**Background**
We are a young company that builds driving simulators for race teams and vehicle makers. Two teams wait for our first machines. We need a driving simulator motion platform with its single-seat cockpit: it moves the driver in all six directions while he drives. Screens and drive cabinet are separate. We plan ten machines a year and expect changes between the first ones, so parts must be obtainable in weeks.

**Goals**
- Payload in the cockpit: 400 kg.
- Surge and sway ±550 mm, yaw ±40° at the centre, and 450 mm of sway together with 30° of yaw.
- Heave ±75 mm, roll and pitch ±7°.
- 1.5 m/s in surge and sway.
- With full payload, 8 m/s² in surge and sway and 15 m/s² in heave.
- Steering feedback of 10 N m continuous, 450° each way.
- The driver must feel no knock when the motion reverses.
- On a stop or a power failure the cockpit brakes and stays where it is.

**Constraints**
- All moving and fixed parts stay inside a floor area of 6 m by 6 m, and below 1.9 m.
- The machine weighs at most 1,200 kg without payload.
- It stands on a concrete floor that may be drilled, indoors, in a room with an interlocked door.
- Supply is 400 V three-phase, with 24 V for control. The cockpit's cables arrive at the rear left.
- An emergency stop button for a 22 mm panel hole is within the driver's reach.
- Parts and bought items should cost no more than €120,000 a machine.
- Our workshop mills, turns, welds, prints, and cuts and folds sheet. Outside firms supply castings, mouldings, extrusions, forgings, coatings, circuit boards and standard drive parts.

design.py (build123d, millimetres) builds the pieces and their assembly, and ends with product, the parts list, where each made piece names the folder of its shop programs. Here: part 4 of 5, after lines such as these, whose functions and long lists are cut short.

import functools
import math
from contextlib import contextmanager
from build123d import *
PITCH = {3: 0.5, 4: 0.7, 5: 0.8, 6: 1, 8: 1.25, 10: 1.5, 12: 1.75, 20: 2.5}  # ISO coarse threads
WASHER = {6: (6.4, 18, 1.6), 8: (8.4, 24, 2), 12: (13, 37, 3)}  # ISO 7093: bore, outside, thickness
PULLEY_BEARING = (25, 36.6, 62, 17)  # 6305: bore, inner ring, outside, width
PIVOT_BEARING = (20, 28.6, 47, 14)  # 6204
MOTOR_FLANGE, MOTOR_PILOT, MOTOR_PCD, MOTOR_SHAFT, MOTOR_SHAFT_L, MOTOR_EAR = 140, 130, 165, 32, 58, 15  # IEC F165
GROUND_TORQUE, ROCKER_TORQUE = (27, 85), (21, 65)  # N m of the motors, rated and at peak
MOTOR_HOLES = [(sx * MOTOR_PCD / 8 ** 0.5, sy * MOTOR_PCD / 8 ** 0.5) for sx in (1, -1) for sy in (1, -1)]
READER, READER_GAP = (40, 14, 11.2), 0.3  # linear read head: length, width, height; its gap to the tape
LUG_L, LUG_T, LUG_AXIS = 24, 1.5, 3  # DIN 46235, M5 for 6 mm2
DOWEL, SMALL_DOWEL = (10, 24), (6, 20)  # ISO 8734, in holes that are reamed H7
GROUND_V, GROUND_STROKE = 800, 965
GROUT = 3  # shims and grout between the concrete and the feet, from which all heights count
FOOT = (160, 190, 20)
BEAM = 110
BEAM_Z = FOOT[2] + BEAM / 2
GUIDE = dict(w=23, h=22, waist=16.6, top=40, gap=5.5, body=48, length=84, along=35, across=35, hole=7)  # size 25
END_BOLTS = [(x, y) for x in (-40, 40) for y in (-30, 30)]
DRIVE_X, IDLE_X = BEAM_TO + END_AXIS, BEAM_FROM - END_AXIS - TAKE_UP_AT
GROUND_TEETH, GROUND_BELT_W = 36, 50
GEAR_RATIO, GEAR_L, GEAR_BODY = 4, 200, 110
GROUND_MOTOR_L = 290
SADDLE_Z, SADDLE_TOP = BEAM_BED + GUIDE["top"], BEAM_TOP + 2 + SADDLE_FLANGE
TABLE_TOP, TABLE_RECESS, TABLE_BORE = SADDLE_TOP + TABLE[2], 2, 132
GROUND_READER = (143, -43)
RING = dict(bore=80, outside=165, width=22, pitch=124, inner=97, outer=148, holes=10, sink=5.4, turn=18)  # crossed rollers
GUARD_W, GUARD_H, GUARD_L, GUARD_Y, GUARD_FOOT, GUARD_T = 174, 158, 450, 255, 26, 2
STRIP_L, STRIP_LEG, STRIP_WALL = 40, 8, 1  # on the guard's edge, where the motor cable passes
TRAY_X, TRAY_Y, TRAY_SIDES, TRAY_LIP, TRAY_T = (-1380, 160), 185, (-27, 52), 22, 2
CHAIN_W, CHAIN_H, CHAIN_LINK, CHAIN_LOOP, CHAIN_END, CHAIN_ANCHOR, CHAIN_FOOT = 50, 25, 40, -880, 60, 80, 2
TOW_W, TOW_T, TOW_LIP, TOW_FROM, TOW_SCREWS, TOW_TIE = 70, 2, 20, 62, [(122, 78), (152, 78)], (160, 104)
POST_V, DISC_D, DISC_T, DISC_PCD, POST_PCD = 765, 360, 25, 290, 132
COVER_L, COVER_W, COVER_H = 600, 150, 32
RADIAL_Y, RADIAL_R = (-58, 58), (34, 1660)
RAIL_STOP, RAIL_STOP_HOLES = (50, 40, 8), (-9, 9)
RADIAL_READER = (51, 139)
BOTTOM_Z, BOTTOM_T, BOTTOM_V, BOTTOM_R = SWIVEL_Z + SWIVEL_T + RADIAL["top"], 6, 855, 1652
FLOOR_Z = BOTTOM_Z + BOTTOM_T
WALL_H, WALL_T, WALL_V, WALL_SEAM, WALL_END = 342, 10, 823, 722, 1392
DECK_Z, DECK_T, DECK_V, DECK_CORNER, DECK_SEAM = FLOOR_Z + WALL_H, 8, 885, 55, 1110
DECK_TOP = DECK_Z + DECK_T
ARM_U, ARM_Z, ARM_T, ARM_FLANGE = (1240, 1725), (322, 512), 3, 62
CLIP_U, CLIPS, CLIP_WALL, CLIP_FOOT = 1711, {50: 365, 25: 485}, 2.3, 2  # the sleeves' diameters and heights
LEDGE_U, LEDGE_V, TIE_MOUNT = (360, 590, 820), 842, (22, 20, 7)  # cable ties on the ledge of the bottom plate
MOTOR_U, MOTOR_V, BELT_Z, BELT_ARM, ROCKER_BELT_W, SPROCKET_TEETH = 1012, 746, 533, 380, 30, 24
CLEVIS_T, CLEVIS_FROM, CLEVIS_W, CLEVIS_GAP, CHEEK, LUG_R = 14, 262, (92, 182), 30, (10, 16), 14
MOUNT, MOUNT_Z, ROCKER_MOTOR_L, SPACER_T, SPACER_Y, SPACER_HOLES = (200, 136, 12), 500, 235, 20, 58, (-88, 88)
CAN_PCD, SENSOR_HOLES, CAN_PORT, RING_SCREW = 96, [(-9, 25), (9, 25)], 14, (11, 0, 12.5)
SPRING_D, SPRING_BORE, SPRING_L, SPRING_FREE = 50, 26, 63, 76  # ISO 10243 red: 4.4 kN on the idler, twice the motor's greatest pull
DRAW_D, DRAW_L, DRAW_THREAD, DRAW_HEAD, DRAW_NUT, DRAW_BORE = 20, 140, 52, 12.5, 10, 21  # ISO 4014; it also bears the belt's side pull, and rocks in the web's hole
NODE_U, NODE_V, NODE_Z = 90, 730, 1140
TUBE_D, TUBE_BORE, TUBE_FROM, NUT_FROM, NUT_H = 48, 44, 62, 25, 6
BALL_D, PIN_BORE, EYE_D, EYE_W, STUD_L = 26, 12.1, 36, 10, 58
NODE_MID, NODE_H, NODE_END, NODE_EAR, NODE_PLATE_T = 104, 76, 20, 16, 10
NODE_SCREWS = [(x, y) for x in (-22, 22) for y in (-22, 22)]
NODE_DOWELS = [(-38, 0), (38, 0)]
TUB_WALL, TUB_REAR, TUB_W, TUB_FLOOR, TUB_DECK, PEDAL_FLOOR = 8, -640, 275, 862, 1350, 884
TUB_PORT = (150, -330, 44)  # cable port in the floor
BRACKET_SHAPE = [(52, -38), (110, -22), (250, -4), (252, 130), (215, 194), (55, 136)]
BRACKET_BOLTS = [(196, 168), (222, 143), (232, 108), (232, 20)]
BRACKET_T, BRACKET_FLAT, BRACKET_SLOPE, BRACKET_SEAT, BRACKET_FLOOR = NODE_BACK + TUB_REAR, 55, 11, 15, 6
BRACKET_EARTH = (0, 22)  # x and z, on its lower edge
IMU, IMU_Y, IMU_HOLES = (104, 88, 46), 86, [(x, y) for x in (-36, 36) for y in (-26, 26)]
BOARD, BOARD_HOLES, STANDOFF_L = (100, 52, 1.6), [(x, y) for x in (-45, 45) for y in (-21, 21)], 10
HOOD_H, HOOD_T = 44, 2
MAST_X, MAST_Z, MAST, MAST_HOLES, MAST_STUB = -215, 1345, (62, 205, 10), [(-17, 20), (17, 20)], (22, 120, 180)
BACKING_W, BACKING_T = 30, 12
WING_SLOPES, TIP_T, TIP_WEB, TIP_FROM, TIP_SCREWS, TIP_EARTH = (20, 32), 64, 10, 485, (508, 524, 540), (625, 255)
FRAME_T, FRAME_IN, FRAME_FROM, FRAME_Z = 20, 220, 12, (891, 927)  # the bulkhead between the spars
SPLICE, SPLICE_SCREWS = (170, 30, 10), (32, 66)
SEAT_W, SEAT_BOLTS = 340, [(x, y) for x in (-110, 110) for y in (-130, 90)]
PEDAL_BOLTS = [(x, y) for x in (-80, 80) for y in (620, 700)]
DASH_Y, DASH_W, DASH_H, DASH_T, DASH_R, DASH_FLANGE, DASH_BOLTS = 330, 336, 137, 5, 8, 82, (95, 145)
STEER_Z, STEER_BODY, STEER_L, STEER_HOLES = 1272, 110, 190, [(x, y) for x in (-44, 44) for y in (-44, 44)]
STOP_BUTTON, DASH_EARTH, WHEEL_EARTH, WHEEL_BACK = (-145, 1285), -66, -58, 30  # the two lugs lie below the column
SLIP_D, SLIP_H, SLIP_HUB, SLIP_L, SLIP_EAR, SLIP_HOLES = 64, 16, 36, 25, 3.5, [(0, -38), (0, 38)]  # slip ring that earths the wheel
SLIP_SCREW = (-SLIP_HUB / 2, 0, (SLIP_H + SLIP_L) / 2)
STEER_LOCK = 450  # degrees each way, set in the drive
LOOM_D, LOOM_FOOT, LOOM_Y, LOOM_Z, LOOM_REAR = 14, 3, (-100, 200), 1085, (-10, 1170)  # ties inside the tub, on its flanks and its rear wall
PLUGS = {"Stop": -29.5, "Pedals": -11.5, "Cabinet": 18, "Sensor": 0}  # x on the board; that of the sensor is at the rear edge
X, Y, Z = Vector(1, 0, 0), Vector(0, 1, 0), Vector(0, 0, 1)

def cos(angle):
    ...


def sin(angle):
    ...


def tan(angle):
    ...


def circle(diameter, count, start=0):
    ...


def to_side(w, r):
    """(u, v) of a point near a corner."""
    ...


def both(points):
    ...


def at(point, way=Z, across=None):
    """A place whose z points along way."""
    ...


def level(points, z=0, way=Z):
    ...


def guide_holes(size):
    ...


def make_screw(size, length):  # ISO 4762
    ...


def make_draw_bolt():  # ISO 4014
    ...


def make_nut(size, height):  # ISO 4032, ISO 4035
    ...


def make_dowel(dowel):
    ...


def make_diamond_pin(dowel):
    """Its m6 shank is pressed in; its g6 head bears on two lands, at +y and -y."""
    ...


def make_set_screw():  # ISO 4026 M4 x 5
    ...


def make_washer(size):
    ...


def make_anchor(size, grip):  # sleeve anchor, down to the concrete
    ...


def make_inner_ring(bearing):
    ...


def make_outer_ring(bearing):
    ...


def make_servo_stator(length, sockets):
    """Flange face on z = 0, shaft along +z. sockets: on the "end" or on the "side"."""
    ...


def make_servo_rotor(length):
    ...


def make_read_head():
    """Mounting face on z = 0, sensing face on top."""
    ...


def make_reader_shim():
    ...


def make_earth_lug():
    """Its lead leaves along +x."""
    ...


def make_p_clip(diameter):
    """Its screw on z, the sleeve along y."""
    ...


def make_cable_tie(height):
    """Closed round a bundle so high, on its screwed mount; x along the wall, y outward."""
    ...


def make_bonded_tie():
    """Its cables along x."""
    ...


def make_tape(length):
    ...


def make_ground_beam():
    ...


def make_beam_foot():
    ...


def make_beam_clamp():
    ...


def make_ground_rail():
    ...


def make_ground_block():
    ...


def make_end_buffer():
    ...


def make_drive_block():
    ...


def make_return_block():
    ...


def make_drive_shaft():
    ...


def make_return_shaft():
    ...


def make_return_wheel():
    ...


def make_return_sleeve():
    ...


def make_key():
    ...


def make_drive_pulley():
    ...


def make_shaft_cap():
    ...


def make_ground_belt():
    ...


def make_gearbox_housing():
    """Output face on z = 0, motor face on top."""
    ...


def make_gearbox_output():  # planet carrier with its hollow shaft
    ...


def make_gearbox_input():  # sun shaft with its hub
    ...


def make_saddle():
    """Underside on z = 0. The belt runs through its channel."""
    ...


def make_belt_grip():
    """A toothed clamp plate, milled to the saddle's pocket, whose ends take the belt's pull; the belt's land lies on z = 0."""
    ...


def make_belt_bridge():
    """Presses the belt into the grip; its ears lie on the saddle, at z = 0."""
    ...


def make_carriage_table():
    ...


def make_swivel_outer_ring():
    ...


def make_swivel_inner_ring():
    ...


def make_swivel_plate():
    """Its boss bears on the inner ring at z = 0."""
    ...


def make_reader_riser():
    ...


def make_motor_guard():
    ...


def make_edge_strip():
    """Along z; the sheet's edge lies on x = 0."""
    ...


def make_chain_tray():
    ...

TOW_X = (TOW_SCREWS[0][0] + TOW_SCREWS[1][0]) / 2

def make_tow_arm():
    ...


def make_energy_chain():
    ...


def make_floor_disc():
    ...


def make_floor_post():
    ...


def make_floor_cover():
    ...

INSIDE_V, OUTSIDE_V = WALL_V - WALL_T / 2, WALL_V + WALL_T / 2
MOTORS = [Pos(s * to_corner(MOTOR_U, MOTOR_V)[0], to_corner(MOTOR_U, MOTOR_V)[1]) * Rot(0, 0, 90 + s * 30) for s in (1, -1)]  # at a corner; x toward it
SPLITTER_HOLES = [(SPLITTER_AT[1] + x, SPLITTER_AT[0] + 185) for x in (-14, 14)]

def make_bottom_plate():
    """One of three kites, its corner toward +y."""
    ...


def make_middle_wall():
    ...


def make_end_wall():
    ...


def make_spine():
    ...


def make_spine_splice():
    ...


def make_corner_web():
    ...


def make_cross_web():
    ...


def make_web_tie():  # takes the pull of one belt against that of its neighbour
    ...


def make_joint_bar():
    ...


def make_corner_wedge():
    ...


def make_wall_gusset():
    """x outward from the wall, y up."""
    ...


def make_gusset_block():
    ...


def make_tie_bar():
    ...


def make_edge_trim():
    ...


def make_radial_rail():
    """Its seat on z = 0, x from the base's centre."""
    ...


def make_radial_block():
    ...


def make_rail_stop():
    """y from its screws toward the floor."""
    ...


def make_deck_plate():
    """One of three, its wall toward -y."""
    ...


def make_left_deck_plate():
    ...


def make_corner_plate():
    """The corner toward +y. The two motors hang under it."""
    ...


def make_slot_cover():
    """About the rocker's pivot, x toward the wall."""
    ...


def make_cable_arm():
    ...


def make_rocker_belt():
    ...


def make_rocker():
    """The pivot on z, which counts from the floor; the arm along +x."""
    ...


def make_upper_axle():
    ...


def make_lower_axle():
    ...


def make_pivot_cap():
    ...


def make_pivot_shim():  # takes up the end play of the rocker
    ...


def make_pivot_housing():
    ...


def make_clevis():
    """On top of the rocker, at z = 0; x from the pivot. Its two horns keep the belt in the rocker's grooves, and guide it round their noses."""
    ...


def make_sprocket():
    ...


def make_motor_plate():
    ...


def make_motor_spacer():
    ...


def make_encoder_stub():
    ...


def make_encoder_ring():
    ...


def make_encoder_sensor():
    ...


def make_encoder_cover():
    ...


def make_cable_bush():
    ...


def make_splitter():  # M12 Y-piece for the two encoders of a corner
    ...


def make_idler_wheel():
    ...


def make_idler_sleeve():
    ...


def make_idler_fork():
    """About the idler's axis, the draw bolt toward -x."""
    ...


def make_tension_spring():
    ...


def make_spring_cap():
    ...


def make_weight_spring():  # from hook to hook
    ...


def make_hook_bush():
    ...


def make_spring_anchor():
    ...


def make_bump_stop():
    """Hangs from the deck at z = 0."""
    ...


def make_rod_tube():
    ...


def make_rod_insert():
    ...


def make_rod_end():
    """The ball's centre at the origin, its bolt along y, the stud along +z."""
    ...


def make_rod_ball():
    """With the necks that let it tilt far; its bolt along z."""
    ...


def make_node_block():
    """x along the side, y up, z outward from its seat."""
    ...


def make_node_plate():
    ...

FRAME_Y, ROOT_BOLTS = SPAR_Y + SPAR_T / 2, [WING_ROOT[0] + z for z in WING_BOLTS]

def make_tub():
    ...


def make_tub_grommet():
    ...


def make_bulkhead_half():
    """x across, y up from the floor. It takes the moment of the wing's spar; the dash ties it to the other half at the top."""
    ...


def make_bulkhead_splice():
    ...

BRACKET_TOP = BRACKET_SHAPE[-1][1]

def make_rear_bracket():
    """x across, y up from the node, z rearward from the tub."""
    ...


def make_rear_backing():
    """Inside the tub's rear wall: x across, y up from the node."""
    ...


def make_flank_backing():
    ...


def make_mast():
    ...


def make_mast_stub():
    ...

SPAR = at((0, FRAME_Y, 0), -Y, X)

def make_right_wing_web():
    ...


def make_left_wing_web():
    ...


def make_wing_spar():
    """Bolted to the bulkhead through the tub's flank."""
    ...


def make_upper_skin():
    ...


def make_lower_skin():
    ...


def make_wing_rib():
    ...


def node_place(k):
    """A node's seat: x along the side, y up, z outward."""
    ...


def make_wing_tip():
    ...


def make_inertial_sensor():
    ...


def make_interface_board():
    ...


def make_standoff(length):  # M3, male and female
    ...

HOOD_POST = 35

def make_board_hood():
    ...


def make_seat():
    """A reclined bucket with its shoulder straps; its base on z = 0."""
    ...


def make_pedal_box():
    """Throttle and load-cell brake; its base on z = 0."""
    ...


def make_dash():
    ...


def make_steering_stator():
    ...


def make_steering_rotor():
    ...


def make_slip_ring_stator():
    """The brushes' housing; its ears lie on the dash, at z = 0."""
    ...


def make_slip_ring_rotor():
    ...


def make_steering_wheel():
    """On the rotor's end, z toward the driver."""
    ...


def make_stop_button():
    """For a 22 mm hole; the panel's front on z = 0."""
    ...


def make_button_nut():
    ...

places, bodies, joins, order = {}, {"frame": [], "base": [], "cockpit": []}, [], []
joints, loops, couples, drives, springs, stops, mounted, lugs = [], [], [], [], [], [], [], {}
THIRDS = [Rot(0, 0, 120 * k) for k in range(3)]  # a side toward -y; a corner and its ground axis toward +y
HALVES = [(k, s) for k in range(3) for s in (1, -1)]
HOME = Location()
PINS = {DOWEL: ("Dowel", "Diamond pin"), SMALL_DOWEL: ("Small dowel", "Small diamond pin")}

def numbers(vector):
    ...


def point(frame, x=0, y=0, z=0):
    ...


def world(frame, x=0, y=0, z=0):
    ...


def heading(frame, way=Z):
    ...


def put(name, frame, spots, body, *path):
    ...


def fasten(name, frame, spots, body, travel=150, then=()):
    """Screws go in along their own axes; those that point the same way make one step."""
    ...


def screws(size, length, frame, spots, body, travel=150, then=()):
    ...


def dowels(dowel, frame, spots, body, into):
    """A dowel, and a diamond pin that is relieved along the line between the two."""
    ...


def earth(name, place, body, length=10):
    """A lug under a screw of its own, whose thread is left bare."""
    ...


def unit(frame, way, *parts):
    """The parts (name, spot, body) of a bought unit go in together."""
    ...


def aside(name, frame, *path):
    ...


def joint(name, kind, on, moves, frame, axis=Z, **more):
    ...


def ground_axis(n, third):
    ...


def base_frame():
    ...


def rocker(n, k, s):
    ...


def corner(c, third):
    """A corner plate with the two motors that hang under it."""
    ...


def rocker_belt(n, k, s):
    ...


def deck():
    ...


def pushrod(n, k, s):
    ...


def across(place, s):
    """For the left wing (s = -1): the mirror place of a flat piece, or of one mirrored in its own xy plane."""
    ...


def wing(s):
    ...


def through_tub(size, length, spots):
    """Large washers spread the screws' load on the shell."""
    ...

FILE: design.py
def cockpit():
    rear = at((0, TUB_REAR, NODE_Z), -Y, X)
    with aside("fitted tub", HOME, Z * 300):
        tub, = put("Tub", HOME, [HOME], "cockpit")
        for s in (1, -1):
            put("Rear backing", HOME, [across(rear * Pos(0, 0, -TUB_WALL - BACKING_T / 2), s)], "cockpit", Y * 25, -X * s * 150, Y * 400, Z * 600)
        with aside("pinned bracket", rear, Z * 100):
            bracket, = put("Rear bracket", rear, [HOME], "cockpit", Z * 100)
            dowels(DOWEL, node_place(0), level(NODE_DOWELS), "cockpit", bracket)
        screws(10, 35, rear, level(both(BRACKET_BOLTS), BRACKET_SEAT), "cockpit")
        mast = rear * Pos(MAST_X, MAST_Z - NODE_Z)
        put("Mast", mast, [HOME], "cockpit", Z * 100)
        screws(8, 30, mast, level(MAST_HOLES, MAST[2]), "cockpit")
        put("Mast stub", mast, [Pos(0, MAST_STUB[2])], "cockpit", Y * 100)
        screws(8, 25, mast, level([(0, MAST_STUB[2])], MAST[2]), "cockpit")
        put("Pedal box", HOME, [Pos(0, 0, PEDAL_FLOOR + TUB_WALL)], "cockpit", Z * 5, -Y * 700, Z * 700)
        through_tub(8, 25, level(PEDAL_BOLTS, PEDAL_FLOOR, -Z))
        for s in (1, -1):
            wing(s)
        splice = SPAR * Pos(0, sum(FRAME_Z) / 2, FRAME_T / 2)
        put("Bulkhead splice", splice, [HOME], "cockpit", Z * 380, Y * 700)
        screws(10, 25, splice, level(both([(x, 0) for x in SPLICE_SCREWS]), SPLICE[2]), "cockpit", 370, [Y * 700])
        for k in range(3):
            put("Node block", node_place(k), [HOME], "cockpit", Z * 100)
            put("Wing node plate" if k else "Rear node plate", node_place(k), [Pos(0, 0, NODE_EAR + CLEVIS_GAP)], "cockpit", Z * 100)
            screws(8, 70, node_place(k), level(NODE_SCREWS, NODE_EAR + CLEVIS_GAP + NODE_PLATE_T), "cockpit")
        put("Inertial sensor", rear, [Pos(0, IMU_Y, BRACKET_T)], "cockpit", Z * 100)
        screws(5, 55, rear, level([(x, IMU_Y + y) for x, y in IMU_HOLES], BRACKET_T + IMU[2] - 3), "cockpit")
        shelf = Pos(0, TUB_REAR - BRACKET_T / 2, NODE_Z + BRACKET_TOP)
        fasten("Short standoff", shelf, level(BOARD_HOLES), "cockpit", 400)
        put("Interface board", shelf, [Pos(0, 0, STANDOFF_L)], "cockpit")
        fasten("Long standoff", shelf, level(BOARD_HOLES, STANDOFF_L + BOARD[2]), "cockpit", 400)
        put("Board hood", shelf, [Pos(0, 0, STANDOFF_L + BOARD[2] + HOOD_POST)], "cockpit")
        screws(3, 8, shelf, level(BOARD_HOLES, STANDOFF_L + BOARD[2] + HOOD_POST + HOOD_T), "cockpit", 400)
        joins.append([put("Tub grommet", HOME, [Pos(*TUB_PORT[:2], TUB_FLOOR)], "cockpit", -Z * 50)[0], tub, "snap"])
        earth("bracket", rear * at((BRACKET_EARTH[0], BRACKET_SHAPE[0][1], BRACKET_EARTH[1]), -Y, -X), "cockpit")
        earth("wing", at((*TIP_EARTH, NODE_Z - TIP_T / 2), -Z, Vector(-cos(30), -sin(30), 0)), "cockpit")
        for seat in [at((s * (TUB_W - TUB_WALL), y, LOOM_Z), -X * s, Y) for s in (1, -1) for y in LOOM_Y] + [at((LOOM_REAR[0], TUB_REAR + TUB_WALL, LOOM_REAR[1]), Y, Z)]:
            joins.append([put("Bonded tie", HOME, [seat], "cockpit", Vector(0, 0, LOOM_Z) - seat.position, Z * 700)[0], tub, "glue"])
        put("Seat", HOME, [Pos(0, 0, TUB_FLOOR + TUB_WALL)], "cockpit", Z * 800)
        through_tub(8, 25, level(SEAT_BOLTS, TUB_FLOOR, -Z))
        dash = at((0, DASH_Y + DASH_T, 0), -Y, X)
        column = dash * Pos(0, STEER_Z)
        with aside("steering", HOME, -Y * 40, -Z * 20, -Y * 380, Z * 500):
            put("Dash", dash, [HOME], "cockpit")
            motor = unit(column, -Z * 150, ("Steering motor stator", HOME, "cockpit"), ("Steering motor rotor", HOME, "steering wheel"))
            screws(6, 16, column, level(STEER_HOLES, DASH_T), "cockpit")
            earth("dash", column * at((0, DASH_EARTH, DASH_T), Z, -X), "cockpit", 8)
            ring = column * Pos(0, 0, DASH_T)
            unit(ring, Z * 100, ("Slip ring stator", HOME, "cockpit"), ("Slip ring rotor", HOME, "steering wheel"))
            screws(3, 8, ring, level(SLIP_HOLES, SLIP_EAR), "cockpit")
            fasten("Set screw", ring * Pos(0.51, 0), [at(SLIP_SCREW, -X)], "steering wheel", 60)
            put("Stop button", dash, [Pos(*STOP_BUTTON, DASH_T)], "cockpit")
            put("Button nut", dash, [at(STOP_BUTTON, -Z)], "cockpit", -Z * 100)
        through_tub(6, 25, level(both([(x, FRAME_Y) for x in DASH_BOLTS]), TUB_DECK))
        with aside("wheel", column, Z * 200, Y * 400):
            put("Steering wheel", column, [Pos(0, 0, 32)], "steering wheel")
            earth("wheel", column * at((0, WHEEL_EARTH, 32 + WHEEL_BACK), -Z, X), "steering wheel")
        screws(8, 25, column, [Pos(0, 0, 70)], "steering wheel")
    for k in range(3):
        screws(12, 55, node_place(k), level(both([(NODE_U, 0)]), NODE_EAR + CLEVIS_GAP + NODE_PLATE_T), "cockpit")
    joint("steering", "hinge", "cockpit", "steering wheel", column, range=[-STEER_LOCK, STEER_LOCK])
    drives.append({"joint": "steering", "by": motor, "rated": 10, "peak": 28, "speed": 1000})


COVERS = [Pos(-2040, 1030) * Rot(0, 0, 165), Pos(-250, -1975) * Rot(0, 0, 197)]


def lay_out():
    for n, third in enumerate(THIRDS, 1):
        ground_axis(n, third)
    mounted.extend(put("Floor cable cover", HOME, COVERS, "frame"))  # taped down
    base_frame()
    for n, (k, s) in enumerate(HALVES, 1):
        rocker(n, k, s)
    for c, third in enumerate(THIRDS):
        corner(c, third)
    for n, (k, s) in enumerate(HALVES, 1):
        rocker_belt(n, k, s)
    deck()
    for n, (k, s) in enumerate(HALVES, 1):
        pushrod(n, k, s)
    cockpit()


def copies(name, piece):
    return [piece.moved(Pos(0, 0, GROUT) * place) for place in places[name]]


# ---------------------------------------------------------------- what the pieces are
BLACK, BRIGHT, ALLOY, SHEET = "#141518 anodised", "aluminium", "aluminium 6061-T6", "aluminium 5052-H32"


def made(name, finish=BLACK, material=ALLOY, folder=None, **more):
    return {name: {"folder": folder or name.lower().replace(" ", "_"), "material": material, "finish": finish, **more}}


def bought(name, sold_as, material, finish, grams=None, **more):
    return {name: {"bought": sold_as, "material": material, "finish": finish, **({"grams": grams} if grams else {}), **more}}


def threads(size, spots, depth, male=False):
    return [{"male": male, "d": size, "pitch": PITCH.get(size, 1.5), "from": point(spot), "to": point(spot, z=-depth)} for spot in spots]


def servo(name, sold_as, grams, **more):
    return bought(f"{name} stator", sold_as, "steel", "black paint", grams * 0.7, **more) | bought(f"{name} rotor", sold_as, "steel", "steel", grams * 0.3)


def piece_list():
    guide, radial, ring, gearbox = "profile rail 25 with two carriages, 2154 long", "profile rail 35 with two flanged carriages, 1626 long, ends tapped", "bolted crossed roller bearing 80 x 165 x 22, static 50.9 kN", "planetary gearbox 4:1, 450 N m, keyed hollow output 25"
    slip_ring = "through-bore earthing slip ring, bore 25, one way, 30 A"
    motor, joint_name = "servo motor 400 V {} N m {} A with 24 V brake and absolute encoder, flange 140, {} long", "high-misalignment rod end M12, bore 12, 19 kN"
    idler, return_pulley = ("idler pulley {}, {} teeth, {} mm belt, on two needle bearings".format(*size) for size in (("HTD 8M", SPROCKET_TEETH, ROCKER_BELT_W), ("8M", GROUND_TEETH, GROUND_BELT_W)))
    pieces = {name: {"bought": "ISO4762 " + name.split()[1], "finish": "black steel"} for name in places if name.startswith("Screw")}
    for entry in [
        made("Ground beam", BRIGHT, "aluminium 6063-T6"), made("Beam foot", BRIGHT), made("Beam clamp", BRIGHT, "aluminium 6063-T6"), made("Drive block"), made("Return block"),
        made("Drive shaft", "steel", "alloy steel 42CrMo4"), made("Return shaft", "steel", "alloy steel 42CrMo4"), made("Saddle", BRIGHT), made("Belt grip", BRIGHT), made("Belt bridge", BRIGHT),
        made("Carriage table", BRIGHT), made("Swivel plate"), made("Reader riser", BRIGHT), made("Motor guard", "#1c1d20 paint", "steel DC01"), made("Chain tray", "black paint", "steel DC01"),
        made("Tow arm", "stainless steel", "stainless steel 304"), made("Floor disc", "#5b5856 steel", "mild steel S235"), made("Floor post", "steel", "steel C45"),
        made("Bottom plate"), made("Middle wall"), made("End wall"), made("Spine"), made("Spine splice", BLACK, SHEET), made("Corner web"), made("Cross web"), made("Web tie", BRIGHT), made("Joint bar"), made("Corner wedge", BLACK, "aluminium 6063-T6"),
        made("Wall gusset"), made("Gusset block", BRIGHT), made("Tie bar", "stainless steel", "stainless steel 304"), made("Rail stop"), made("Deck plate"), made("Left deck plate"), made("Corner plate"),
        made("Slot cover"), made("Cable arm", BLACK, SHEET), made("Rocker", BRIGHT), made("Upper axle", "steel", "alloy steel 42CrMo4"), made("Lower axle", "steel", "alloy steel 42CrMo4"),
        made("Pivot cap", BRIGHT), made("Pivot housing", BRIGHT), made("Clevis", BRIGHT, "aluminium 7075-T6"), made("Motor plate", BRIGHT), made("Motor spacer", BRIGHT),
        made("Encoder stub", "steel", "stainless steel 303", threads=threads(12, [Pos(0, 0, -4)], 15, True)), made("Encoder cover"), made("Idler fork", BRIGHT), made("Spring cap", BRIGHT),
        made("Weight spring", "steel", "spring steel"), made("Hook bush", "steel", "steel C45"), made("Spring anchor", BRIGHT),
        made("Rod insert", "#1668d8 anodised", "aluminium 7075-T6", threads=threads(12, [at((0, 0, 0), -Z)], 36)), made("Node block", BLACK, "aluminium 7075-T6"),
        made("Rear node plate", BRIGHT, folder="node_plate"), made("Wing node plate", folder="node_plate"), made("Rear bracket"), made("Rear backing", BRIGHT), made("Flank backing", BRIGHT),
        made("Tub", "#222326 plastic", "PA6"), made("Bulkhead half"), made("Bulkhead splice"),
        made("Mast"), made("Mast stub"), made("Wing spar"), made("Right wing web", BLACK, SHEET), made("Left wing web", BLACK, SHEET), made("Upper skin"), made("Lower skin"), made("Wing rib"), made("Wing tip"),
        made("Interface board", "green", "FR4"), made("Board hood", "#6d6f72 anodised", SHEET), made("Dash", BLACK, SHEET),
        {"Lock nut": {"bought": "ISO4035 M12"}, "Draw nut": {"bought": f"ISO4035 M{DRAW_D}"}, "Nut": {"bought": "ISO4032 M6"}, "Set screw": {"bought": "ISO4026 M4x5"}},
        *({f"Pivot bearing {part} ring": {"bought": "BEARING 6204"}} for part in ("inner", "outer")),
        *(bought(f"Pulley bearing {part} ring", "sealed ball bearing 6305, 25 x 62 x 17, static 11.6 kN", "bearing steel", "ground steel", grams) for part, grams in (("inner", 70), ("outer", 160))),
        *(bought(f"Washer M{size}", f"large washer ISO 7093 M{size}", "steel", "zinc steel") for size in WASHER), bought("Key", "parallel key DIN 6885 A 8 x 7 x 50", "steel", "steel"),
        *(bought(name, kind.format(*size), "steel", "ground steel") for size, names in PINS.items() for name, kind in zip(names, ("dowel ISO 8734 A {} x {}, hardened", "diamond dowel {} m6 x {}, head g6, hardened and ground"))),
        bought("Pivot shim", "laminated shim ring 37 x 47 x 1", "stainless steel", "stainless steel"), bought("Reader shim", "laminated mounting shim 40 x 14 x 1 of the read head", "stainless steel", "stainless steel"),
        bought("Draw bolt", f"hexagon bolt ISO 4014 M{DRAW_D} x {DRAW_L}, 8.8", "steel", "black steel", threads=threads(DRAW_D, [Pos(0, 0, DRAW_THREAD - DRAW_L)], DRAW_THREAD, True)),
        bought("Tension spring", f"die spring ISO 10243 red, {SPRING_D} x 25 x {SPRING_FREE}, 339 N/mm", "spring steel", "#b3261e paint", 480),
        bought("Foot anchor", "sleeve anchor M12 x 110", "steel", "zinc steel"), bought("Disc anchor", "sleeve anchor M12 x 120", "steel", "zinc steel"), *(bought(name, "sleeve anchor M8 x 60", "steel", "zinc steel") for name in ("Sheet anchor", "Chain anchor")),
        *(bought(name, f"hexagon standoff M3 x {length}, male and female", "brass", "nickel", threads=threads(3, [HOME], 6, True) + threads(3, [Pos(0, 0, length)], 7)) for name, length in (("Short standoff", STANDOFF_L), ("Long standoff", HOOD_POST))),
        bought("Ground rail", guide, "bearing steel", "ground steel", 6900), bought("Ground block", guide, "bearing steel", "ground steel", 510, threads=threads(6, level(guide_holes(GUIDE), GUIDE["top"]), 8)),
        bought("Radial rail", radial, "bearing steel", "blackened steel", 10200, threads=threads(5, [at((r, y, 8), X * way) for r, way in zip(RADIAL_R, (-1, 1)) for y in RAIL_STOP_HOLES], 12)), bought("Radial block", radial, "bearing steel", "ground steel", 1560),
        bought("Swivel outer ring", ring, "bearing steel", "ground steel", 1650), bought("Swivel inner ring", ring, "bearing steel", "ground steel", 950, threads=threads(5, level(circle(RING["inner"], RING["holes"], RING["turn"]), RING["width"]), RING["width"])),
        bought("End buffer", "polyurethane rail buffer 28 x 56 x 26 with steel insert", "steel", "#c9a227 plastic", 110), bought("Bump stop", "rubber stop roller 50 x 66 on a steel core, M10", "steel", "black rubber", 260, threads=threads(10, [HOME], 22)),
        bought("Drive pulley", f"timing pulley 8M, {GROUND_TEETH} teeth, {GROUND_BELT_W} mm belt, bore 25, keyway", "steel", "steel", 2500), bought("Sprocket", "timing pulley HTD 8M, 24 teeth, 30 mm belt, bore 32, keyway", "steel", "steel", 620),
        bought("Idler wheel", idler, "steel", "steel", 600), bought("Idler sleeve", idler, "steel", "steel", 190),
        bought("Return wheel", return_pulley, "steel", "steel", 2150), bought("Return sleeve", return_pulley, "steel", "steel", 400),
        bought("Ground belt", f"high-load timing belt 8M, {GROUND_BELT_W} wide, polyurethane with carbon cords, for 7.5 kN of pull, cut to 5464", "TPU", "black rubber", 1300),
        bought("Rocker belt", "timing belt HTD 8M, 30 wide, carbon cords, cut to length", "rubber", "black rubber", 280),
        bought("Shaft cap", "barbed shaft cap for bore 46", "rubber NBR", "yellow rubber"),
        bought("Gearbox housing", gearbox, "aluminium 6061", "aluminium", 5200, threads=threads(8, level(END_BOLTS, 0, -Z), 18) + threads(10, level(MOTOR_HOLES, GEAR_L), 22)),
        bought("Gearbox output", gearbox, "steel", "steel", 2400), bought("Gearbox input", gearbox, "steel", "steel", 900),
        servo("Ground motor", motor.format(GROUND_TORQUE[0], 12, GROUND_MOTOR_L), 19000), servo("Rocker motor", motor.format(ROCKER_TORQUE[0], 9, ROCKER_MOTOR_L) + ", roller bearing for 6.5 kN of belt pull", 16000),
        servo("Steering motor", "direct-drive steering servo motor 400 V 10 N m 5 A with encoder", 9000, threads=threads(6, level(STEER_HOLES), 14)),
        bought("Ground tape", "absolute magnetic scale tape 10 wide, 2000 long, self-adhesive", "stainless steel", "dark grey plastic", 130), bought("Radial tape", "absolute magnetic scale tape 10 wide, 1380 long, self-adhesive", "stainless steel", "dark grey plastic", 90),
        bought("Read head", "absolute magnetic linear encoder read head 24 V 1 W, BiSS-C and sin/cos", "aluminium 6061", "aluminium", 40),
        bought("Encoder ring", "magnetic encoder ring 32, bore 12", "steel", "steel", threads=threads(4, [at(RING_SCREW, X)], 5)), bought("Encoder sensor", "magnetic encoder reader 24 V 1 W, absolute", "aluminium 6061", "black plastic", 20),
        bought("Encoder splitter", "M12 Y-splitter, 12 poles", "PA6", "nickel", 70), bought("Energy chain", "energy chain 50 x 25, radius 66, 2200 long", "PA6", "black plastic", 1100),
        bought("Floor cable cover", "floor cable protector 150 x 32, 600 long", "PVC", "yellow plastic", 1200), bought("Edge trim", "rubber edge trim for 10 mm plate, ring of 180", "rubber", "#2b2d33 rubber"),
        bought("Edge strip", "self-adhesive rubber edge strip for 2 mm sheet, cut to 40", "rubber", "black rubber"),
        bought("Tub grommet", "barbed rubber bush for a 44 hole in 8 mm, bore 32", "rubber", "black rubber", flexible=True), bought("Cable bush", "rubber bend relief for a 9 hole, bore 5", "rubber", "black rubber"),
        *(bought(name, f"rubber-lined steel hose clip for {size}, M6", "steel", "black steel") for name, size in (("Large P-clip", 50), ("Small P-clip", 25))),
        *(bought(name, f"screwed mount M5 with a tie 4.8 x {length}", "PA6", "black plastic") for name, length in (("Cable tie", 160), ("Long cable tie", 200))), bought("Bonded tie", "adhesive mount 19 x 19 with a tie 4.8 x 100", "PA6", "black plastic"), bought("Earth lug", "crimp lug DIN 46235, 6 mm2, M5", "copper", "tin"),
        bought("Rod tube", "roll-wrapped carbon fibre tube 48 x 44, cut to length", "carbon fibre", "#17181a plastic", 260),
        bought("Rod end", joint_name, "steel", "steel", 85, threads=threads(12, [Pos(0, 0, STUD_L)], STUD_L - 20, True)), bought("Rod end ball", joint_name, "bearing steel", "chrome", 55),
        bought("Inertial sensor", "six-axis inertial sensor 24 V 2 W in an aluminium case", "aluminium 6061", "aluminium", 600),
        bought("Seat", "single-seater bucket seat with harness", "PP", "#141416 plastic", 6000, threads=threads(8, level(SEAT_BOLTS, 0, -Z), 18)),
        bought("Pedal box", "racing pedal box with load cell 5 V", "aluminium 6061", "aluminium", 3200, threads=threads(8, level(PEDAL_BOLTS, 0, -Z), 16)),
        bought("Steering wheel", "formula steering wheel 270 with its hub", "aluminium 6061", "#141518 anodised", 1400, threads=threads(5, [at((0, WHEEL_EARTH, WHEEL_BACK), -Z)], 12)), bought("Stop button", "emergency stop button 22 mm, 40 mm head, twist release, 2 NC", "PA6", "red plastic", 40, threads=threads(22, [HOME], 20, True)),
        bought("Slip ring stator", slip_ring, "aluminium 6061", "black plastic", 90), bought("Slip ring rotor", slip_ring, "brass", "brass", 110, threads=threads(4, [at(SLIP_SCREW, -X)], 5)),
        bought("Button nut", "ring nut M22 x 1.5", "PA6", "black plastic", threads=threads(22, [Pos(0, 0, 7)], 7)),
    ]:
        pieces |= entry
    pieces["Rocker motor rotor"]["threads"] = threads(12, [Pos(0, 0, MOTOR_SHAFT_L)], 24)
    pieces["Steering motor rotor"]["threads"] = threads(8, [Pos(0, 0, 60)], 20)
    return pieces


def move(surge=0, sway=0, yaw=0, lift=(0, 0, 0), steer=0):
    """Joint values for a pose of the base; lift: degrees of the rear, right and left pair of rockers."""
    values = {"steering": steer}
    for k in range(3):
        along, outward = (sway * cos(a) + surge * sin(a) for a in (120 * k, 120 * k + 90))
        values[f"ground {k + 1}"] = round(along - (GROUND_V - outward) * tan(yaw), 1)
    return values | {f"rocker {n}": lift[k] for n, (k, _) in enumerate(HALVES, 1)}


# ---------------------------------------------------------------- cables
POWER, SIGNAL, EARTH, SLEEVE, SENSE = (14, "#f26a12 rubber"), (8, "grey rubber"), (5, "#6fbf2a rubber"), "#17181a rubber", (5, "black rubber")
SLEEVE_END, TIE_V, TIE_Z, PASS_R = CLIP_U - 16, OUTSIDE_V + 9, FLOOR_Z + TIE_MOUNT[2] + 8, 1415
# Each cable's sleeve, and its radius and angle in it: six rocker motors, three encoder pairs, steering, cockpit signals, earth
LANES = [(50, 14.5, 240), (50, 14.5, 180), (50, 14.5, 120), (50, 14.5, 300), (50, 0, 0), (50, 14.5, 60), (25, 7, 180), (25, 7, 90), (25, 7, 270), (50, 14.5, 0), (25, 4, 0), (50, 21, 30)]
PASS_U, INWARD = (PASS_R - WALL_V * sin(30)) / cos(30), Vector(sin(30), -cos(30), 0)
SOCKET = (MOTOR_U + 74, MOTOR_V, MOUNT_Z + 30 - ROCKER_MOTOR_L)


def run(body, frame, *points):
    """Stations of a cable: (x, y, z), or (x, y, z, heading) where the way matters."""
    return [(body, Vector(world(frame, *p[:3])), Vector(heading(frame, p[3])) if p[3:] else None) for p in points]


def beside(k, s, *points):
    """Stations on a half side of the base, as (u, v, z)."""
    flip = lambda u, v, z: (s * u, -v, z)
    return run("base", THIRDS[k], *[(*flip(*p[:3]), *(flip(*way) for way in p[3:])) for p in points])


def cable(kind, stations):
    spots = [spot for _, spot, _ in stations]
    chords = [(b - a).normalized() for a, b in zip(spots, spots[1:])]
    ways = [way or (into + out) for (_, _, way), into, out in zip(stations, chords[:1] + chords, chords + chords[-1:])]
    return {"d": kind[0], "finish": kind[1], "through": [[body, [round(c, 1) for c in spot], numbers(way.normalized())] for (body, spot, _), way in zip(stations, ways)]}


def in_clip(diameter, radius=0, angle=0):
    return OUTSIDE_V + ARM_T + CLIP_WALL + diameter / 2 + radius * cos(angle), CLIPS[diameter] + radius * sin(angle)


def along_arm(lane):
    """Out of the sleeve and along the cable arm."""
    return beside(2, 1, *[(u, *in_clip(*LANES[lane]), -X) for u in (SLEEVE_END, 1420)])


def at_lug(name, arrives=False):
    body, place = lugs[name]
    return run(body, place, (LUG_L, 0, LUG_AXIS, -X if arrives else X))


def into_corner(lane, z):
    out = OUTSIDE_V + 62 + 4 * lane
    return along_arm(lane) + beside(2, 1, (1310, out + 30, z), (1212, out + 62, z, -X), (1136, out - 14, z, -Y), (PASS_U, WALL_V, z, INWARD))


def along_wall(k, s, lane, *places):
    """Tied along the foot of a wall toward +u; the lanes lie two deep, and sag round the gussets."""
    v, z = TIE_V + 15 * (lane % 2), TIE_Z + 15 * (lane // 2)
    return beside(k, s, *[(u, v + 44 * (abs(u) < 200), z - 22 * (u == 0), X) for u in places])


def out_of_corner(lane, z):
    """From the cable arm through the rear left corner, and down to the foot of the rear wall."""
    return into_corner(lane, z) + beside(0, -1, (*to_side(0, PASS_R), z, -INWARD), (PASS_U, WALL_V, z, -INWARD), (1085, OUTSIDE_V + 52 + 5 * lane, z - 35))


def to_far_corner(k, s, lane, z):
    return along_wall(k, s, lane, -860, -340, -170, 0, 170, 340, 840) + beside(k, s, (1060, OUTSIDE_V + 72, z - 40))


def through_wall(k, s):
    return beside(k, s, (1168, WALL_V, 385, (0, -1, -0.3)), (1150, 768, 335), (*SOCKET, -X))


def past_spine(k, s, z):
    return beside(k, s, (*to_side(0, PASS_R + 10), z, (-0.7, 0.5, -0.6)), (*SOCKET, -X))


def rocker_motor_cables():
    cables = [along_arm(0) + beside(2, 1, (1260, 900, 375)) + through_wall(2, 1), into_corner(1, 400) + past_spine(0, -1, 370)]
    for k, s, near, far in ((0, 1, out_of_corner(2, 418), out_of_corner(3, 434)), (2, -1, along_arm(4), along_arm(5))):
        cables.append(near + to_far_corner(k, s, 0, 410) + through_wall(k, s))
        cables.append(far + to_far_corner(k, s, 1, 440) + beside(k, s, (PASS_U, WALL_V, 440, INWARD)) + past_spine((k + s) % 3, -s, 390))
    return [cable(POWER, stations) for stations in cables]


def encoder_cables():
    cables, y, z = [], SPLITTER_HOLES[0][1], DECK_TOP + 7.5
    for third in THIRDS:
        for s, motor in zip((1, -1), MOTORS):
            lead = run("base", third * motor, (30, 0, DECK_TOP + CAN_PORT, X), (60, 0, DECK_TOP + CAN_PORT, X))
            cables.append(lead + run("base", third, (s * 10, y - 75, z, Y), (s * 10, y - 44, z, Y)))
    for c, (k, s) in enumerate(((2, -1), (2, 1), (0, 1))):
        start = run("base", THIRDS[c], (0, y + 46, z, Y)) + beside(k, s, (1335, 820, z + 45), (1290, DECK_V + 18, DECK_Z, -Z))
        if (k, s) == (2, 1):
            home = beside(2, 1, (1345, DECK_V + 25, 490)) + along_arm(6)[::-1]
        else:
            route = (out_of_corner(7, 466) if k == 0 else along_arm(8)) + to_far_corner(k, s, 2, 440)
            home = beside(k, s, (1210, DECK_V, 470)) + route[::-1]
        cables.append(start + [(body, spot, way and -way) for body, spot, way in home])
    return [cable(SENSE, stations) for stations in cables]


def cockpit_cables():
    board = Pos(0, TUB_REAR - BRACKET_T / 2, NODE_Z + BRACKET_TOP + STANDOFF_L + BOARD[2] + 4.5)
    plug = lambda name, way: run("cockpit", board, (PLUGS[name], way * (BOARD[1] / 2 + 28), 2, -Y * way), (PLUGS[name], way * BOARD[1] / 2, 0, -Y * way))
    inside = lambda *points: run("cockpit", HOME, *points)

    def loop(lane, z, x, *rise):
        """Up from the rear wall in a slack loop, and in at the floor of the tub."""
        port = (TUB_PORT[0] + x, TUB_PORT[1])
        return out_of_corner(lane + 6, z) + along_wall(0, 1, lane, -860, -300) + run("base", HOME, *rise, (x, -965, 590, (-0.1, 0.2, 1))) + inside((x - 20, -790, 830), (70 + x, -600, 905, (0.6, 0.7, -0.3)), (*port[:1], port[1] - 75, 790, Y), (*port, TUB_FLOOR, Z))

    off = TUB_WALL + LOOM_FOOT + LOOM_D / 2
    flank = lambda s, dz: inside(*[(s * (TUB_W - off), y, LOOM_Z + dz, Y * s) for y in LOOM_Y[::s]])
    rear = lambda dx, dy, name: inside((LOOM_REAR[0] + dx, TUB_REAR + off + dy, LOOM_REAR[1], Z), (PLUGS[name], -580, 1255, Z)) + plug(name, 1)
    left = lambda dz: flank(-1, dz) + inside((-215, -330, LOOM_Z + dz), (-70, -570, 1075 + dz))
    steering = loop(3, 450, 9, (0, -915, 262, X), (190, -930, 262), (237, -945, 330, Z), (110, -990, 470))
    steering += inside((185, -310, 965), (225, -220, 1050)) + flank(1, 0) + inside((205, DASH_Y + 10, 1130), (165, DASH_Y + 45, 1220), (STEER_BODY / 2 + 18, DASH_Y + DASH_T + 40, STEER_Z, -X))
    signal = loop(4, 480, -9, (-130, -900, 290), (-30, -950, 420)) + inside((125, -385, 945), (40, -540, 1040)) + rear(3, 0, "Cabinet")
    stop = inside((STOP_BUTTON[0], DASH_Y + 47, STOP_BUTTON[1], Y), (-160, DASH_Y + 90, 1220, -Z), (-195, DASH_Y + 10, 1120)) + left(3) + rear(-3.5, 2.5, "Stop")
    pedals = inside((-60, PEDAL_BOLTS[0][1] - 18, PEDAL_FLOOR + TUB_WALL + 10, -Y), (-100, FRAME_Y, FRAME_Z[1] + 15, -Y)) + left(-3) + rear(-3.5, -2.5, "Pedals")
    sensor_y, sensor_top = TUB_REAR - BRACKET_T - IMU[2] / 2, NODE_Z + IMU_Y + IMU[1] / 2
    sensor = inside((36, sensor_y, sensor_top, Z), (45, sensor_y - 36, sensor_top + 52, -Y), (15, sensor_y - 66, sensor_top + 42)) + plug("Sensor", -1)
    ring = at((0, DASH_Y, STEER_Z), -Y, X)
    earths = [
        at_lug("wheel") + run("steering wheel", ring, (58, -28, 36, (0, 1, -0.55)), (SLIP_HUB / 2, 0, SLIP_SCREW[2], -X)),
        at_lug("dash") + run("cockpit", ring, (-66, -33, 12, Y), (-SLIP_D / 2, 0, SLIP_H / 2, X)),
        at_lug("bracket") + inside((-55, -675, 1050, -Z), (-20, -700, 850)) + run("base", HOME, (0, -960, 740), (10, -950, 600)) + at_lug("rear strap", True),
        at_lug("wing") + inside((545, 205, 1030), (420, 150, 880)) + run("base", HOME, (560, 90, 700), (650, 190, 625)) + at_lug("side strap", True),
        out_of_corner(11, 402) + along_wall(0, 1, 5, -860, -300) + run("base", HOME, (-90, -905, 325), (-20, -885, 390, Z)) + at_lug("cabinet", True),
    ]
    return [cable((12, POWER[1]), steering), cable(SIGNAL, signal), *(cable(SENSE, stations) for stations in (stop, pedals, sensor)), *(cable(EARTH, stations) for stations in earths)]


def sleeves():
    """The two bundles from the cabinet lie in a loop on the floor, for the whole travel of the base."""
    def sleeve(d, floor, rise):
        lying = [(x, y, d / 2) for x, y in floor]
        return cable((d, SLEEVE), run("frame", HOME, *lying[:-1], (*lying[-1], (-cos(30), -sin(30), 0)), *rise) + beside(2, 1, *[(u, *in_clip(d), -X) for u in (CLIP_U + 16, SLEEVE_END)]))

    power = [(-2500, -2090), (-2208, -1923), (-1500, -1590), (-1174, -1470), (-1081, -1215), (-1270, -1050), (-1460, -1130)]
    signal = [(-2470, -2020), (-2180, -1860), (-1490, -1535), (-1220, -1430), (-1140, -1230), (-1290, -1105), (-1450, -1175)]
    return [sleeve(50, power, [(-1665, -1255, 90), (-1715, -1220, 265)]), sleeve(25, signal, [(-1630, -1225, 150), (-1640, -1185, 410)])]


def ground_cables():
    cables, radius = [], (TABLE_TOP - TRAY_T - CHAIN_H) / 2
    low, high = TRAY_T + CHAIN_H / 2, TABLE_TOP - CHAIN_H / 2
    cover = lambda i, y, d: run("frame", COVERS[i], (-60, y, d / 2, X), (COVER_L + 30, y, d / 2, X))
    right_beam = lambda y, d: run("frame", THIRDS[2], (IDLE_X - 80, GROUND_V + y, d / 2, X), (DRIVE_X + 70, GROUND_V + y, d / 2, X))
    for k, third in enumerate(THIRDS):
        beam, carriage = third * Pos(0, GROUND_V), f"carriage {k + 1}"
        socket, side = BEAM / 2 + GEAR_L + GROUND_MOTOR_L + 22, GUARD_W / 2 - GUARD_T - STRIP_WALL - 7
        half = Vector(side, 0, 7 - BEAM_Z) / 2
        turn = [(*(Vector(0, socket, BEAM_Z) + half * (1 - cos(a)) + Y * half.length * sin(a)), half * sin(a) + Y * half.length * cos(a)) for a in range(0, 181, 45)]
        start = run("frame", beam * Pos(DRIVE_X, 0), *turn, (side, GUARD_Y - 15, 7, -Y), (side + 55, GUARD_Y - 130, 7, (1, -0.8, 0)))  # out at the guard's open end
        cables.append(cable(POWER, start + [right_beam(112, 14) + cover(1, 16, 14), cover(0, 10, 14), cover(1, -20, 14)][k]))
        start = at_lug(f"beam {k + 1}") + run("frame", beam * Pos(DRIVE_X, 0), (side + 35, 30, 2.5, (1, -0.6, 0)))
        cables.append(cable(EARTH, start + [right_beam(100, 5) + cover(1, -10, 5), cover(0, 22, 5), cover(1, -32, 5)][k]))
        under_table = run(carriage, beam, (GROUND_READER[0] + READER[0] / 2, GROUND_READER[1], SADDLE_TOP - 6, X), (205, 0, high + 4, Y), (*TOW_TIE, TABLE_TOP + TOW_T + LOOM_FOOT + LOOM_D / 2, Y), (192, 134, TABLE_TOP + 9, X), (218, 156, high + 10, Y))
        on_swivel = run(f"swivel {k + 1}", beam, (RADIAL_READER[0], RADIAL_READER[1] + READER[0] / 2, BOTTOM_Z - 9, Y)) + run(carriage, beam, (150, 245, 220), (245, 225, high + 30))
        for y, head in ((-8, under_table), (8, on_swivel)):
            lane = TRAY_Y + y
            chain = run(carriage, beam, (TOW_X + TOW_W / 2, lane, high, -X))
            chain += run("frame", beam, (CHAIN_LOOP, lane, high, -X), (CHAIN_LOOP - radius, lane, low + radius, -Z), (CHAIN_LOOP, lane, low, X), (TRAY_X[1], lane, low, X), (400, 130 + y, 2.5, X), (DRIVE_X + 70, 130 + y, 2.5, X))
            home = [right_beam(138 + y, 5) + cover(1, 30 + y / 3, 5), cover(0, y - 14, 5), cover(1, y / 2, 5)][k]
            cables.append(cable(SENSE, head + chain + home))
    return cables


# Supply: the drive cabinet stands apart and is left out. From 400 V three-phase, behind a 63 A breaker, it feeds a 560 V DC link with ten
#   servo drives, and a 24 V 20 A rail with a fuse for each branch: brakes (9 x 1 A), encoders (12 x 1 W) and the cockpit (0.5 A).
# Ground motors 1 to 3: drives 1 to 3 (12 A, 40 A peak), each on an orange hybrid cable (4 x 2.5 mm2, brake pair, encoder pair) from a floor cover.
# Rocker motors 1 to 6: drives 4 to 9 (9 A, 30 A peak), on the same cable, through the large sleeve and along the cable arm and the walls.
# Steering motor: drive 10 (5 A, 15 A peak), on a hybrid cable of 4 x 1.5 mm2 that enters by the floor of the tub.
# Shaft encoders: second feedback of drives 4 to 9; two share a splitter and a black cable through the small sleeve.
# Read heads of the ground and radial scales: feedback of drives 1 to 3, on black cables through the energy chains.
# Pedals, inertial sensor (CAN) and stop button: plugs of the interface board; a grey cable of ten cores joins it to the cabinet.
#   The button's two contacts and the room's door switch go to the safety controller, which also watches position and speed on the read heads and shaft encoders,
#   and lowers the allowed speed toward each end stop. On a trip the drives brake to rest; then it cuts the torque of all ten and lets the nine brakes fall (stop category 1).
# Earth: in each hybrid cable, and a green lead of 6 mm2 to a lug on each ground axis and on the base; two straps bond the cockpit to the base, and a slip ring the wheel to the dash.
def cable_list():
    return sleeves() + rocker_motor_cables() + encoder_cables() + cockpit_cables() + ground_cables()

if __name__ == "__main__":
    lay_out()
    assembly = Compound(children=[
        *copies("Ground beam", make_ground_beam()),  # Ground beam
        *copies("Ground rail", make_ground_rail()),  # Ground rail
        *copies("Ground block", make_ground_block()),  # Ground block
        *copies("End buffer", make_end_buffer()),  # End buffer
        *copies("Ground tape", make_tape(2000)),  # Ground tape
        *copies("Saddle", make_saddle()),  # Saddle
        *copies("Dowel", make_dowel(DOWEL)),  # Dowel
        *copies("Diamond pin", make_diamond_pin(DOWEL)),  # Diamond pin
        *copies("Belt grip", make_belt_grip()),  # Belt grip
        *copies("Drive shaft", make_drive_shaft()),  # Drive shaft
        *copies("Key", make_key()),  # Key
        *copies("Drive pulley", make_drive_pulley()),  # Drive pulley
        *copies("Pulley bearing inner ring", make_inner_ring(PULLEY_BEARING)),  # Pulley bearing inner ring
        *copies("Pulley bearing outer ring", make_outer_ring(PULLEY_BEARING)),  # Pulley bearing outer ring
        *copies("Drive block", make_drive_block()),  # Drive block
        *copies("Shaft cap", make_shaft_cap()),  # Shaft cap
        *copies("Gearbox housing", make_gearbox_housing()),  # Gearbox housing
        *copies("Gearbox output", make_gearbox_output()),  # Gearbox output
        *copies("Gearbox input", make_gearbox_input()),  # Gearbox input
        *copies("Return sleeve", make_return_sleeve()),  # Return sleeve
        *copies("Return wheel", make_return_wheel()),  # Return wheel
        *copies("Return shaft", make_return_shaft()),  # Return shaft
        *copies("Return block", make_return_block()),  # Return block
        *copies("Ground belt", make_ground_belt()),  # Ground belt
        *copies("Belt bridge", make_belt_bridge()),  # Belt bridge
        *copies("Ground motor stator", make_servo_stator(GROUND_MOTOR_L, "end")),  # Ground motor stator
        *copies("Ground motor rotor", make_servo_rotor(GROUND_MOTOR_L)),  # Ground motor rotor
        *copies("Beam foot", make_beam_foot()),  # Beam foot
        *copies("Beam clamp", make_beam_clamp()),  # Beam clamp
        *copies("Foot anchor", make_anchor(12, FOOT[2])),  # Foot anchor
        *copies("Motor guard", make_motor_guard()),  # Motor guard
        *copies("Edge strip", make_edge_strip()),  # Edge strip
        *copies("Sheet anchor", make_anchor(8, TRAY_T)),  # Sheet anchor
        *copies("Chain tray", make_chain_tray()),  # Chain tray
        *copies("Energy chain", make_energy_chain()),  # Energy chain
        *copies("Chain anchor", make_anchor(8, TRAY_T + CHAIN_FOOT)),  # Chain anchor
        *copies("Earth lug", make_earth_lug()),  # Earth lug
        *copies("Floor disc", make_floor_disc()),  # Floor disc
        *copies("Disc anchor", make_anchor(12, DISC_T)),  # Disc anchor
        *copies("Floor post", make_floor_post()),  # Floor post
        *copies("Floor cable cover", make_floor_cover()),  # Floor cable cover
        *copies("Bottom plate", make_bottom_plate()),  # Bottom plate
        *copies("Spine", make_spine()),  # Spine
        *copies("Spine splice", make_spine_splice()),  # Spine splice
        *copies("Small dowel", make_dowel(SMALL_DOWEL)),  # Small dowel
        *copies("Small diamond pin", make_diamond_pin(SMALL_DOWEL)),  # Small diamond pin
        *copies("Radial rail", make_radial_rail()),  # Radial rail
        *copies("Rail stop", make_rail_stop()),  # Rail stop

        *copies("Corner web", make_corner_web()),  # Corner web
        *copies("Cross web", make_cross_web()),  # Cross web
        *copies("Web tie", make_web_tie()),  # Web tie
        *copies("Corner wedge", make_corner_wedge()),  # Corner wedge
        *copies("Pivot housing", make_pivot_housing()),  # Pivot housing
        *copies("Spring anchor", make_spring_anchor()),  # Spring anchor
        *copies("Radial tape", make_tape(1380)),  # Radial tape
        *copies("Middle wall", make_middle_wall()),  # Middle wall
        *copies("Wall gusset", make_wall_gusset()),  # Wall gusset
        *copies("Gusset block", make_gusset_block()),  # Gusset block
        *copies("Tie bar", make_tie_bar()),  # Tie bar
        *copies("End wall", make_end_wall()),  # End wall
        *copies("Joint bar", make_joint_bar()),  # Joint bar
        *copies("Carriage table", make_carriage_table()),  # Carriage table
        *copies("Reader shim", make_reader_shim()),  # Reader shim
        *copies("Read head", make_read_head()),  # Read head
        *copies("Tow arm", make_tow_arm()),  # Tow arm
        *copies("Bonded tie", make_bonded_tie()),  # Bonded tie
        *copies("Swivel outer ring", make_swivel_outer_ring()),  # Swivel outer ring
        *copies("Swivel inner ring", make_swivel_inner_ring()),  # Swivel inner ring
        *copies("Swivel plate", make_swivel_plate()),  # Swivel plate
        *copies("Radial block", make_radial_block()),  # Radial block
        *copies("Reader riser", make_reader_riser()),  # Reader riser
        *copies("Hook bush", make_hook_bush()),  # Hook bush
        *copies("Rocker", make_rocker()),  # Rocker
        *copies("Upper axle", make_upper_axle()),  # Upper axle
        *copies("Lower axle", make_lower_axle()),  # Lower axle
        *copies("Pivot bearing inner ring", make_inner_ring(PIVOT_BEARING)),  # Pivot bearing inner ring
        *copies("Pivot bearing outer ring", make_outer_ring(PIVOT_BEARING)),  # Pivot bearing outer ring
        *copies("Weight spring", make_weight_spring()),  # Weight spring
        *copies("Washer M12", make_washer(12)),  # Washer M12
        *copies("Draw bolt", make_draw_bolt()),  # Draw bolt
        *copies("Draw nut", make_nut(DRAW_D, DRAW_NUT)),  # Draw nut
        *copies("Spring cap", make_spring_cap()),  # Spring cap
        *copies("Tension spring", make_tension_spring()),  # Tension spring
        *copies("Lock nut", make_nut(12, NUT_H)),  # Lock nut
        *copies("Idler fork", make_idler_fork()),  # Idler fork
        *copies("Idler sleeve", make_idler_sleeve()),  # Idler sleeve
        *copies("Idler wheel", make_idler_wheel()),  # Idler wheel
        *copies("Corner plate", make_corner_plate()),  # Corner plate
        *copies("Encoder sensor", make_encoder_sensor()),  # Encoder sensor
        *copies("Rocker motor stator", make_servo_stator(ROCKER_MOTOR_L, "side")),  # Rocker motor stator
        *copies("Rocker motor rotor", make_servo_rotor(ROCKER_MOTOR_L)),  # Rocker motor rotor
        *copies("Motor plate", make_motor_plate()),  # Motor plate
        *copies("Sprocket", make_sprocket()),  # Sprocket
        *copies("Encoder stub", make_encoder_stub()),  # Encoder stub
        *copies("Encoder ring", make_encoder_ring()),  # Encoder ring
        *copies("Set screw", make_set_screw()),  # Set screw
        *copies("Motor spacer", make_motor_spacer()),  # Motor spacer
        *copies("Encoder cover", make_encoder_cover()),  # Encoder cover
        *copies("Cable bush", make_cable_bush()),  # Cable bush
        *copies("Encoder splitter", make_splitter()),  # Encoder splitter
        *copies("Rocker belt", make_rocker_belt()),  # Rocker belt
        *copies("Clevis", make_clevis()),  # Clevis
        *copies("Deck plate", make_deck_plate()),  # Deck plate
        *copies("Bump stop", make_bump_stop()),  # Bump stop
        *copies("Left deck plate", make_left_deck_plate()),  # Left deck plate
        *copies("Pivot shim", make_pivot_shim()),  # Pivot shim
        *copies("Pivot cap", make_pivot_cap()),  # Pivot cap
        *copies("Slot cover", make_slot_cover()),  # Slot cover
        *copies("Edge trim", make_edge_trim()),  # Edge trim
        *copies("Cable arm", make_cable_arm()),  # Cable arm
        *copies("Large P-clip", make_p_clip(50)),  # Large P-clip
        *copies("Small P-clip", make_p_clip(25)),  # Small P-clip
        *copies("Nut", make_nut(6, 5.2)),  # Nut
        *copies("Long cable tie", make_cable_tie(44)),  # Long cable tie
        *copies("Cable tie", make_cable_tie(27)),  # Cable tie
        *copies("Rod tube", make_rod_tube()),  # Rod tube
        *copies("Rod insert", make_rod_insert()),  # Rod insert
        *copies("Rod end", make_rod_end()),  # Rod end
        *copies("Rod end ball", make_rod_ball()),  # Rod end ball
        *copies("Tub", make_tub()),  # Tub
        *copies("Rear backing", make_rear_backing()),  # Rear backing
        *copies("Rear bracket", make_rear_bracket()),  # Rear bracket
        *copies("Mast", make_mast()),  # Mast
        *copies("Mast stub", make_mast_stub()),  # Mast stub
        *copies("Pedal box", make_pedal_box()),  # Pedal box
        *copies("Washer M8", make_washer(8)),  # Washer M8
        *copies("Wing tip", make_wing_tip()),  # Wing tip
        *copies("Wing spar", make_wing_spar()),  # Wing spar
        *copies("Right wing web", make_right_wing_web()),  # Right wing web
        *copies("Wing rib", make_wing_rib()),  # Wing rib
        *copies("Upper skin", make_upper_skin()),  # Upper skin
        *copies("Lower skin", make_lower_skin()),  # Lower skin
        *copies("Bulkhead half", make_bulkhead_half()),  # Bulkhead half
        *copies("Flank backing", make_flank_backing()),  # Flank backing
        *copies("Left wing web", make_left_wing_web()),  # Left wing web
        *copies("Bulkhead splice", make_bulkhead_splice()),  # Bulkhead splice
        *copies("Node block", make_node_block()),  # Node block
        *copies("Rear node plate", make_node_plate()),  # Rear node plate
        *copies("Wing node plate", make_node_plate()),  # Wing node plate
        *copies("Inertial sensor", make_inertial_sensor()),  # Inertial sensor
        *copies("Short standoff", make_standoff(STANDOFF_L)),  # Short standoff
        *copies("Interface board", make_interface_board()),  # Interface board
        *copies("Long standoff", make_standoff(HOOD_POST)),  # Long standoff
        *copies("Board hood", make_board_hood()),  # Board hood
        *copies("Tub grommet", make_tub_grommet()),  # Tub grommet
        *copies("Seat", make_seat()),  # Seat
        *copies("Dash", make_dash()),  # Dash
        *copies("Steering motor stator", make_steering_stator()),  # Steering motor stator
        *copies("Steering motor rotor", make_steering_rotor()),  # Steering motor rotor
        *copies("Slip ring stator", make_slip_ring_stator()),  # Slip ring stator
        *copies("Slip ring rotor", make_slip_ring_rotor()),  # Slip ring rotor
        *copies("Stop button", make_stop_button()),  # Stop button
        *copies("Button nut", make_button_nut()),  # Button nut
        *copies("Washer M6", make_washer(6)),  # Washer M6
        *copies("Steering wheel", make_steering_wheel()),  # Steering wheel
        *copies("Screw M3x8", make_screw(3, 8)),  # Screw M3x8
        *copies("Screw M3x16", make_screw(3, 16)),  # Screw M3x16
        *copies("Screw M3x50", make_screw(3, 50)),  # Screw M3x50
        *copies("Screw M4x12", make_screw(4, 12)),  # Screw M4x12
        *copies("Screw M4x20", make_screw(4, 20)),  # Screw M4x20
        *copies("Screw M5x8", make_screw(5, 8)),  # Screw M5x8
        *copies("Screw M5x10", make_screw(5, 10)),  # Screw M5x10
        *copies("Screw M5x12", make_screw(5, 12)),  # Screw M5x12
        *copies("Screw M5x16", make_screw(5, 16)),  # Screw M5x16
        *copies("Screw M5x20", make_screw(5, 20)),  # Screw M5x20
        *copies("Screw M5x25", make_screw(5, 25)),  # Screw M5x25
        *copies("Screw M5x55", make_screw(5, 55)),  # Screw M5x55
        *copies("Screw M6x12", make_screw(6, 12)),  # Screw M6x12
        *copies("Screw M6x16", make_screw(6, 16)),  # Screw M6x16
        *copies("Screw M6x20", make_screw(6, 20)),  # Screw M6x20
        *copies("Screw M6x25", make_screw(6, 25)),  # Screw M6x25
        *copies("Screw M8x20", make_screw(8, 20)),  # Screw M8x20
        *copies("Screw M8x25", make_screw(8, 25)),  # Screw M8x25
        *copies("Screw M8x30", make_screw(8, 30)),  # Screw M8x30
        *copies("Screw M8x35", make_screw(8, 35)),  # Screw M8x35
        *copies("Screw M8x40", make_screw(8, 40)),  # Screw M8x40
        *copies("Screw M8x45", make_screw(8, 45)),  # Screw M8x45
        *copies("Screw M8x70", make_screw(8, 70)),  # Screw M8x70
        *copies("Screw M10x25", make_screw(10, 25)),  # Screw M10x25
        *copies("Screw M10x35", make_screw(10, 35)),  # Screw M10x35
        *copies("Screw M10x40", make_screw(10, 40)),  # Screw M10x40
        *copies("Screw M10x60", make_screw(10, 60)),  # Screw M10x60
        *copies("Screw M10x110", make_screw(10, 110)),  # Screw M10x110
        *copies("Screw M12x55", make_screw(12, 55)),  # Screw M12x55
        *copies("Screw M12x65", make_screw(12, 65)),  # Screw M12x65
        *copies("Screw M12x70", make_screw(12, 70)),  # Screw M12x70
    ])
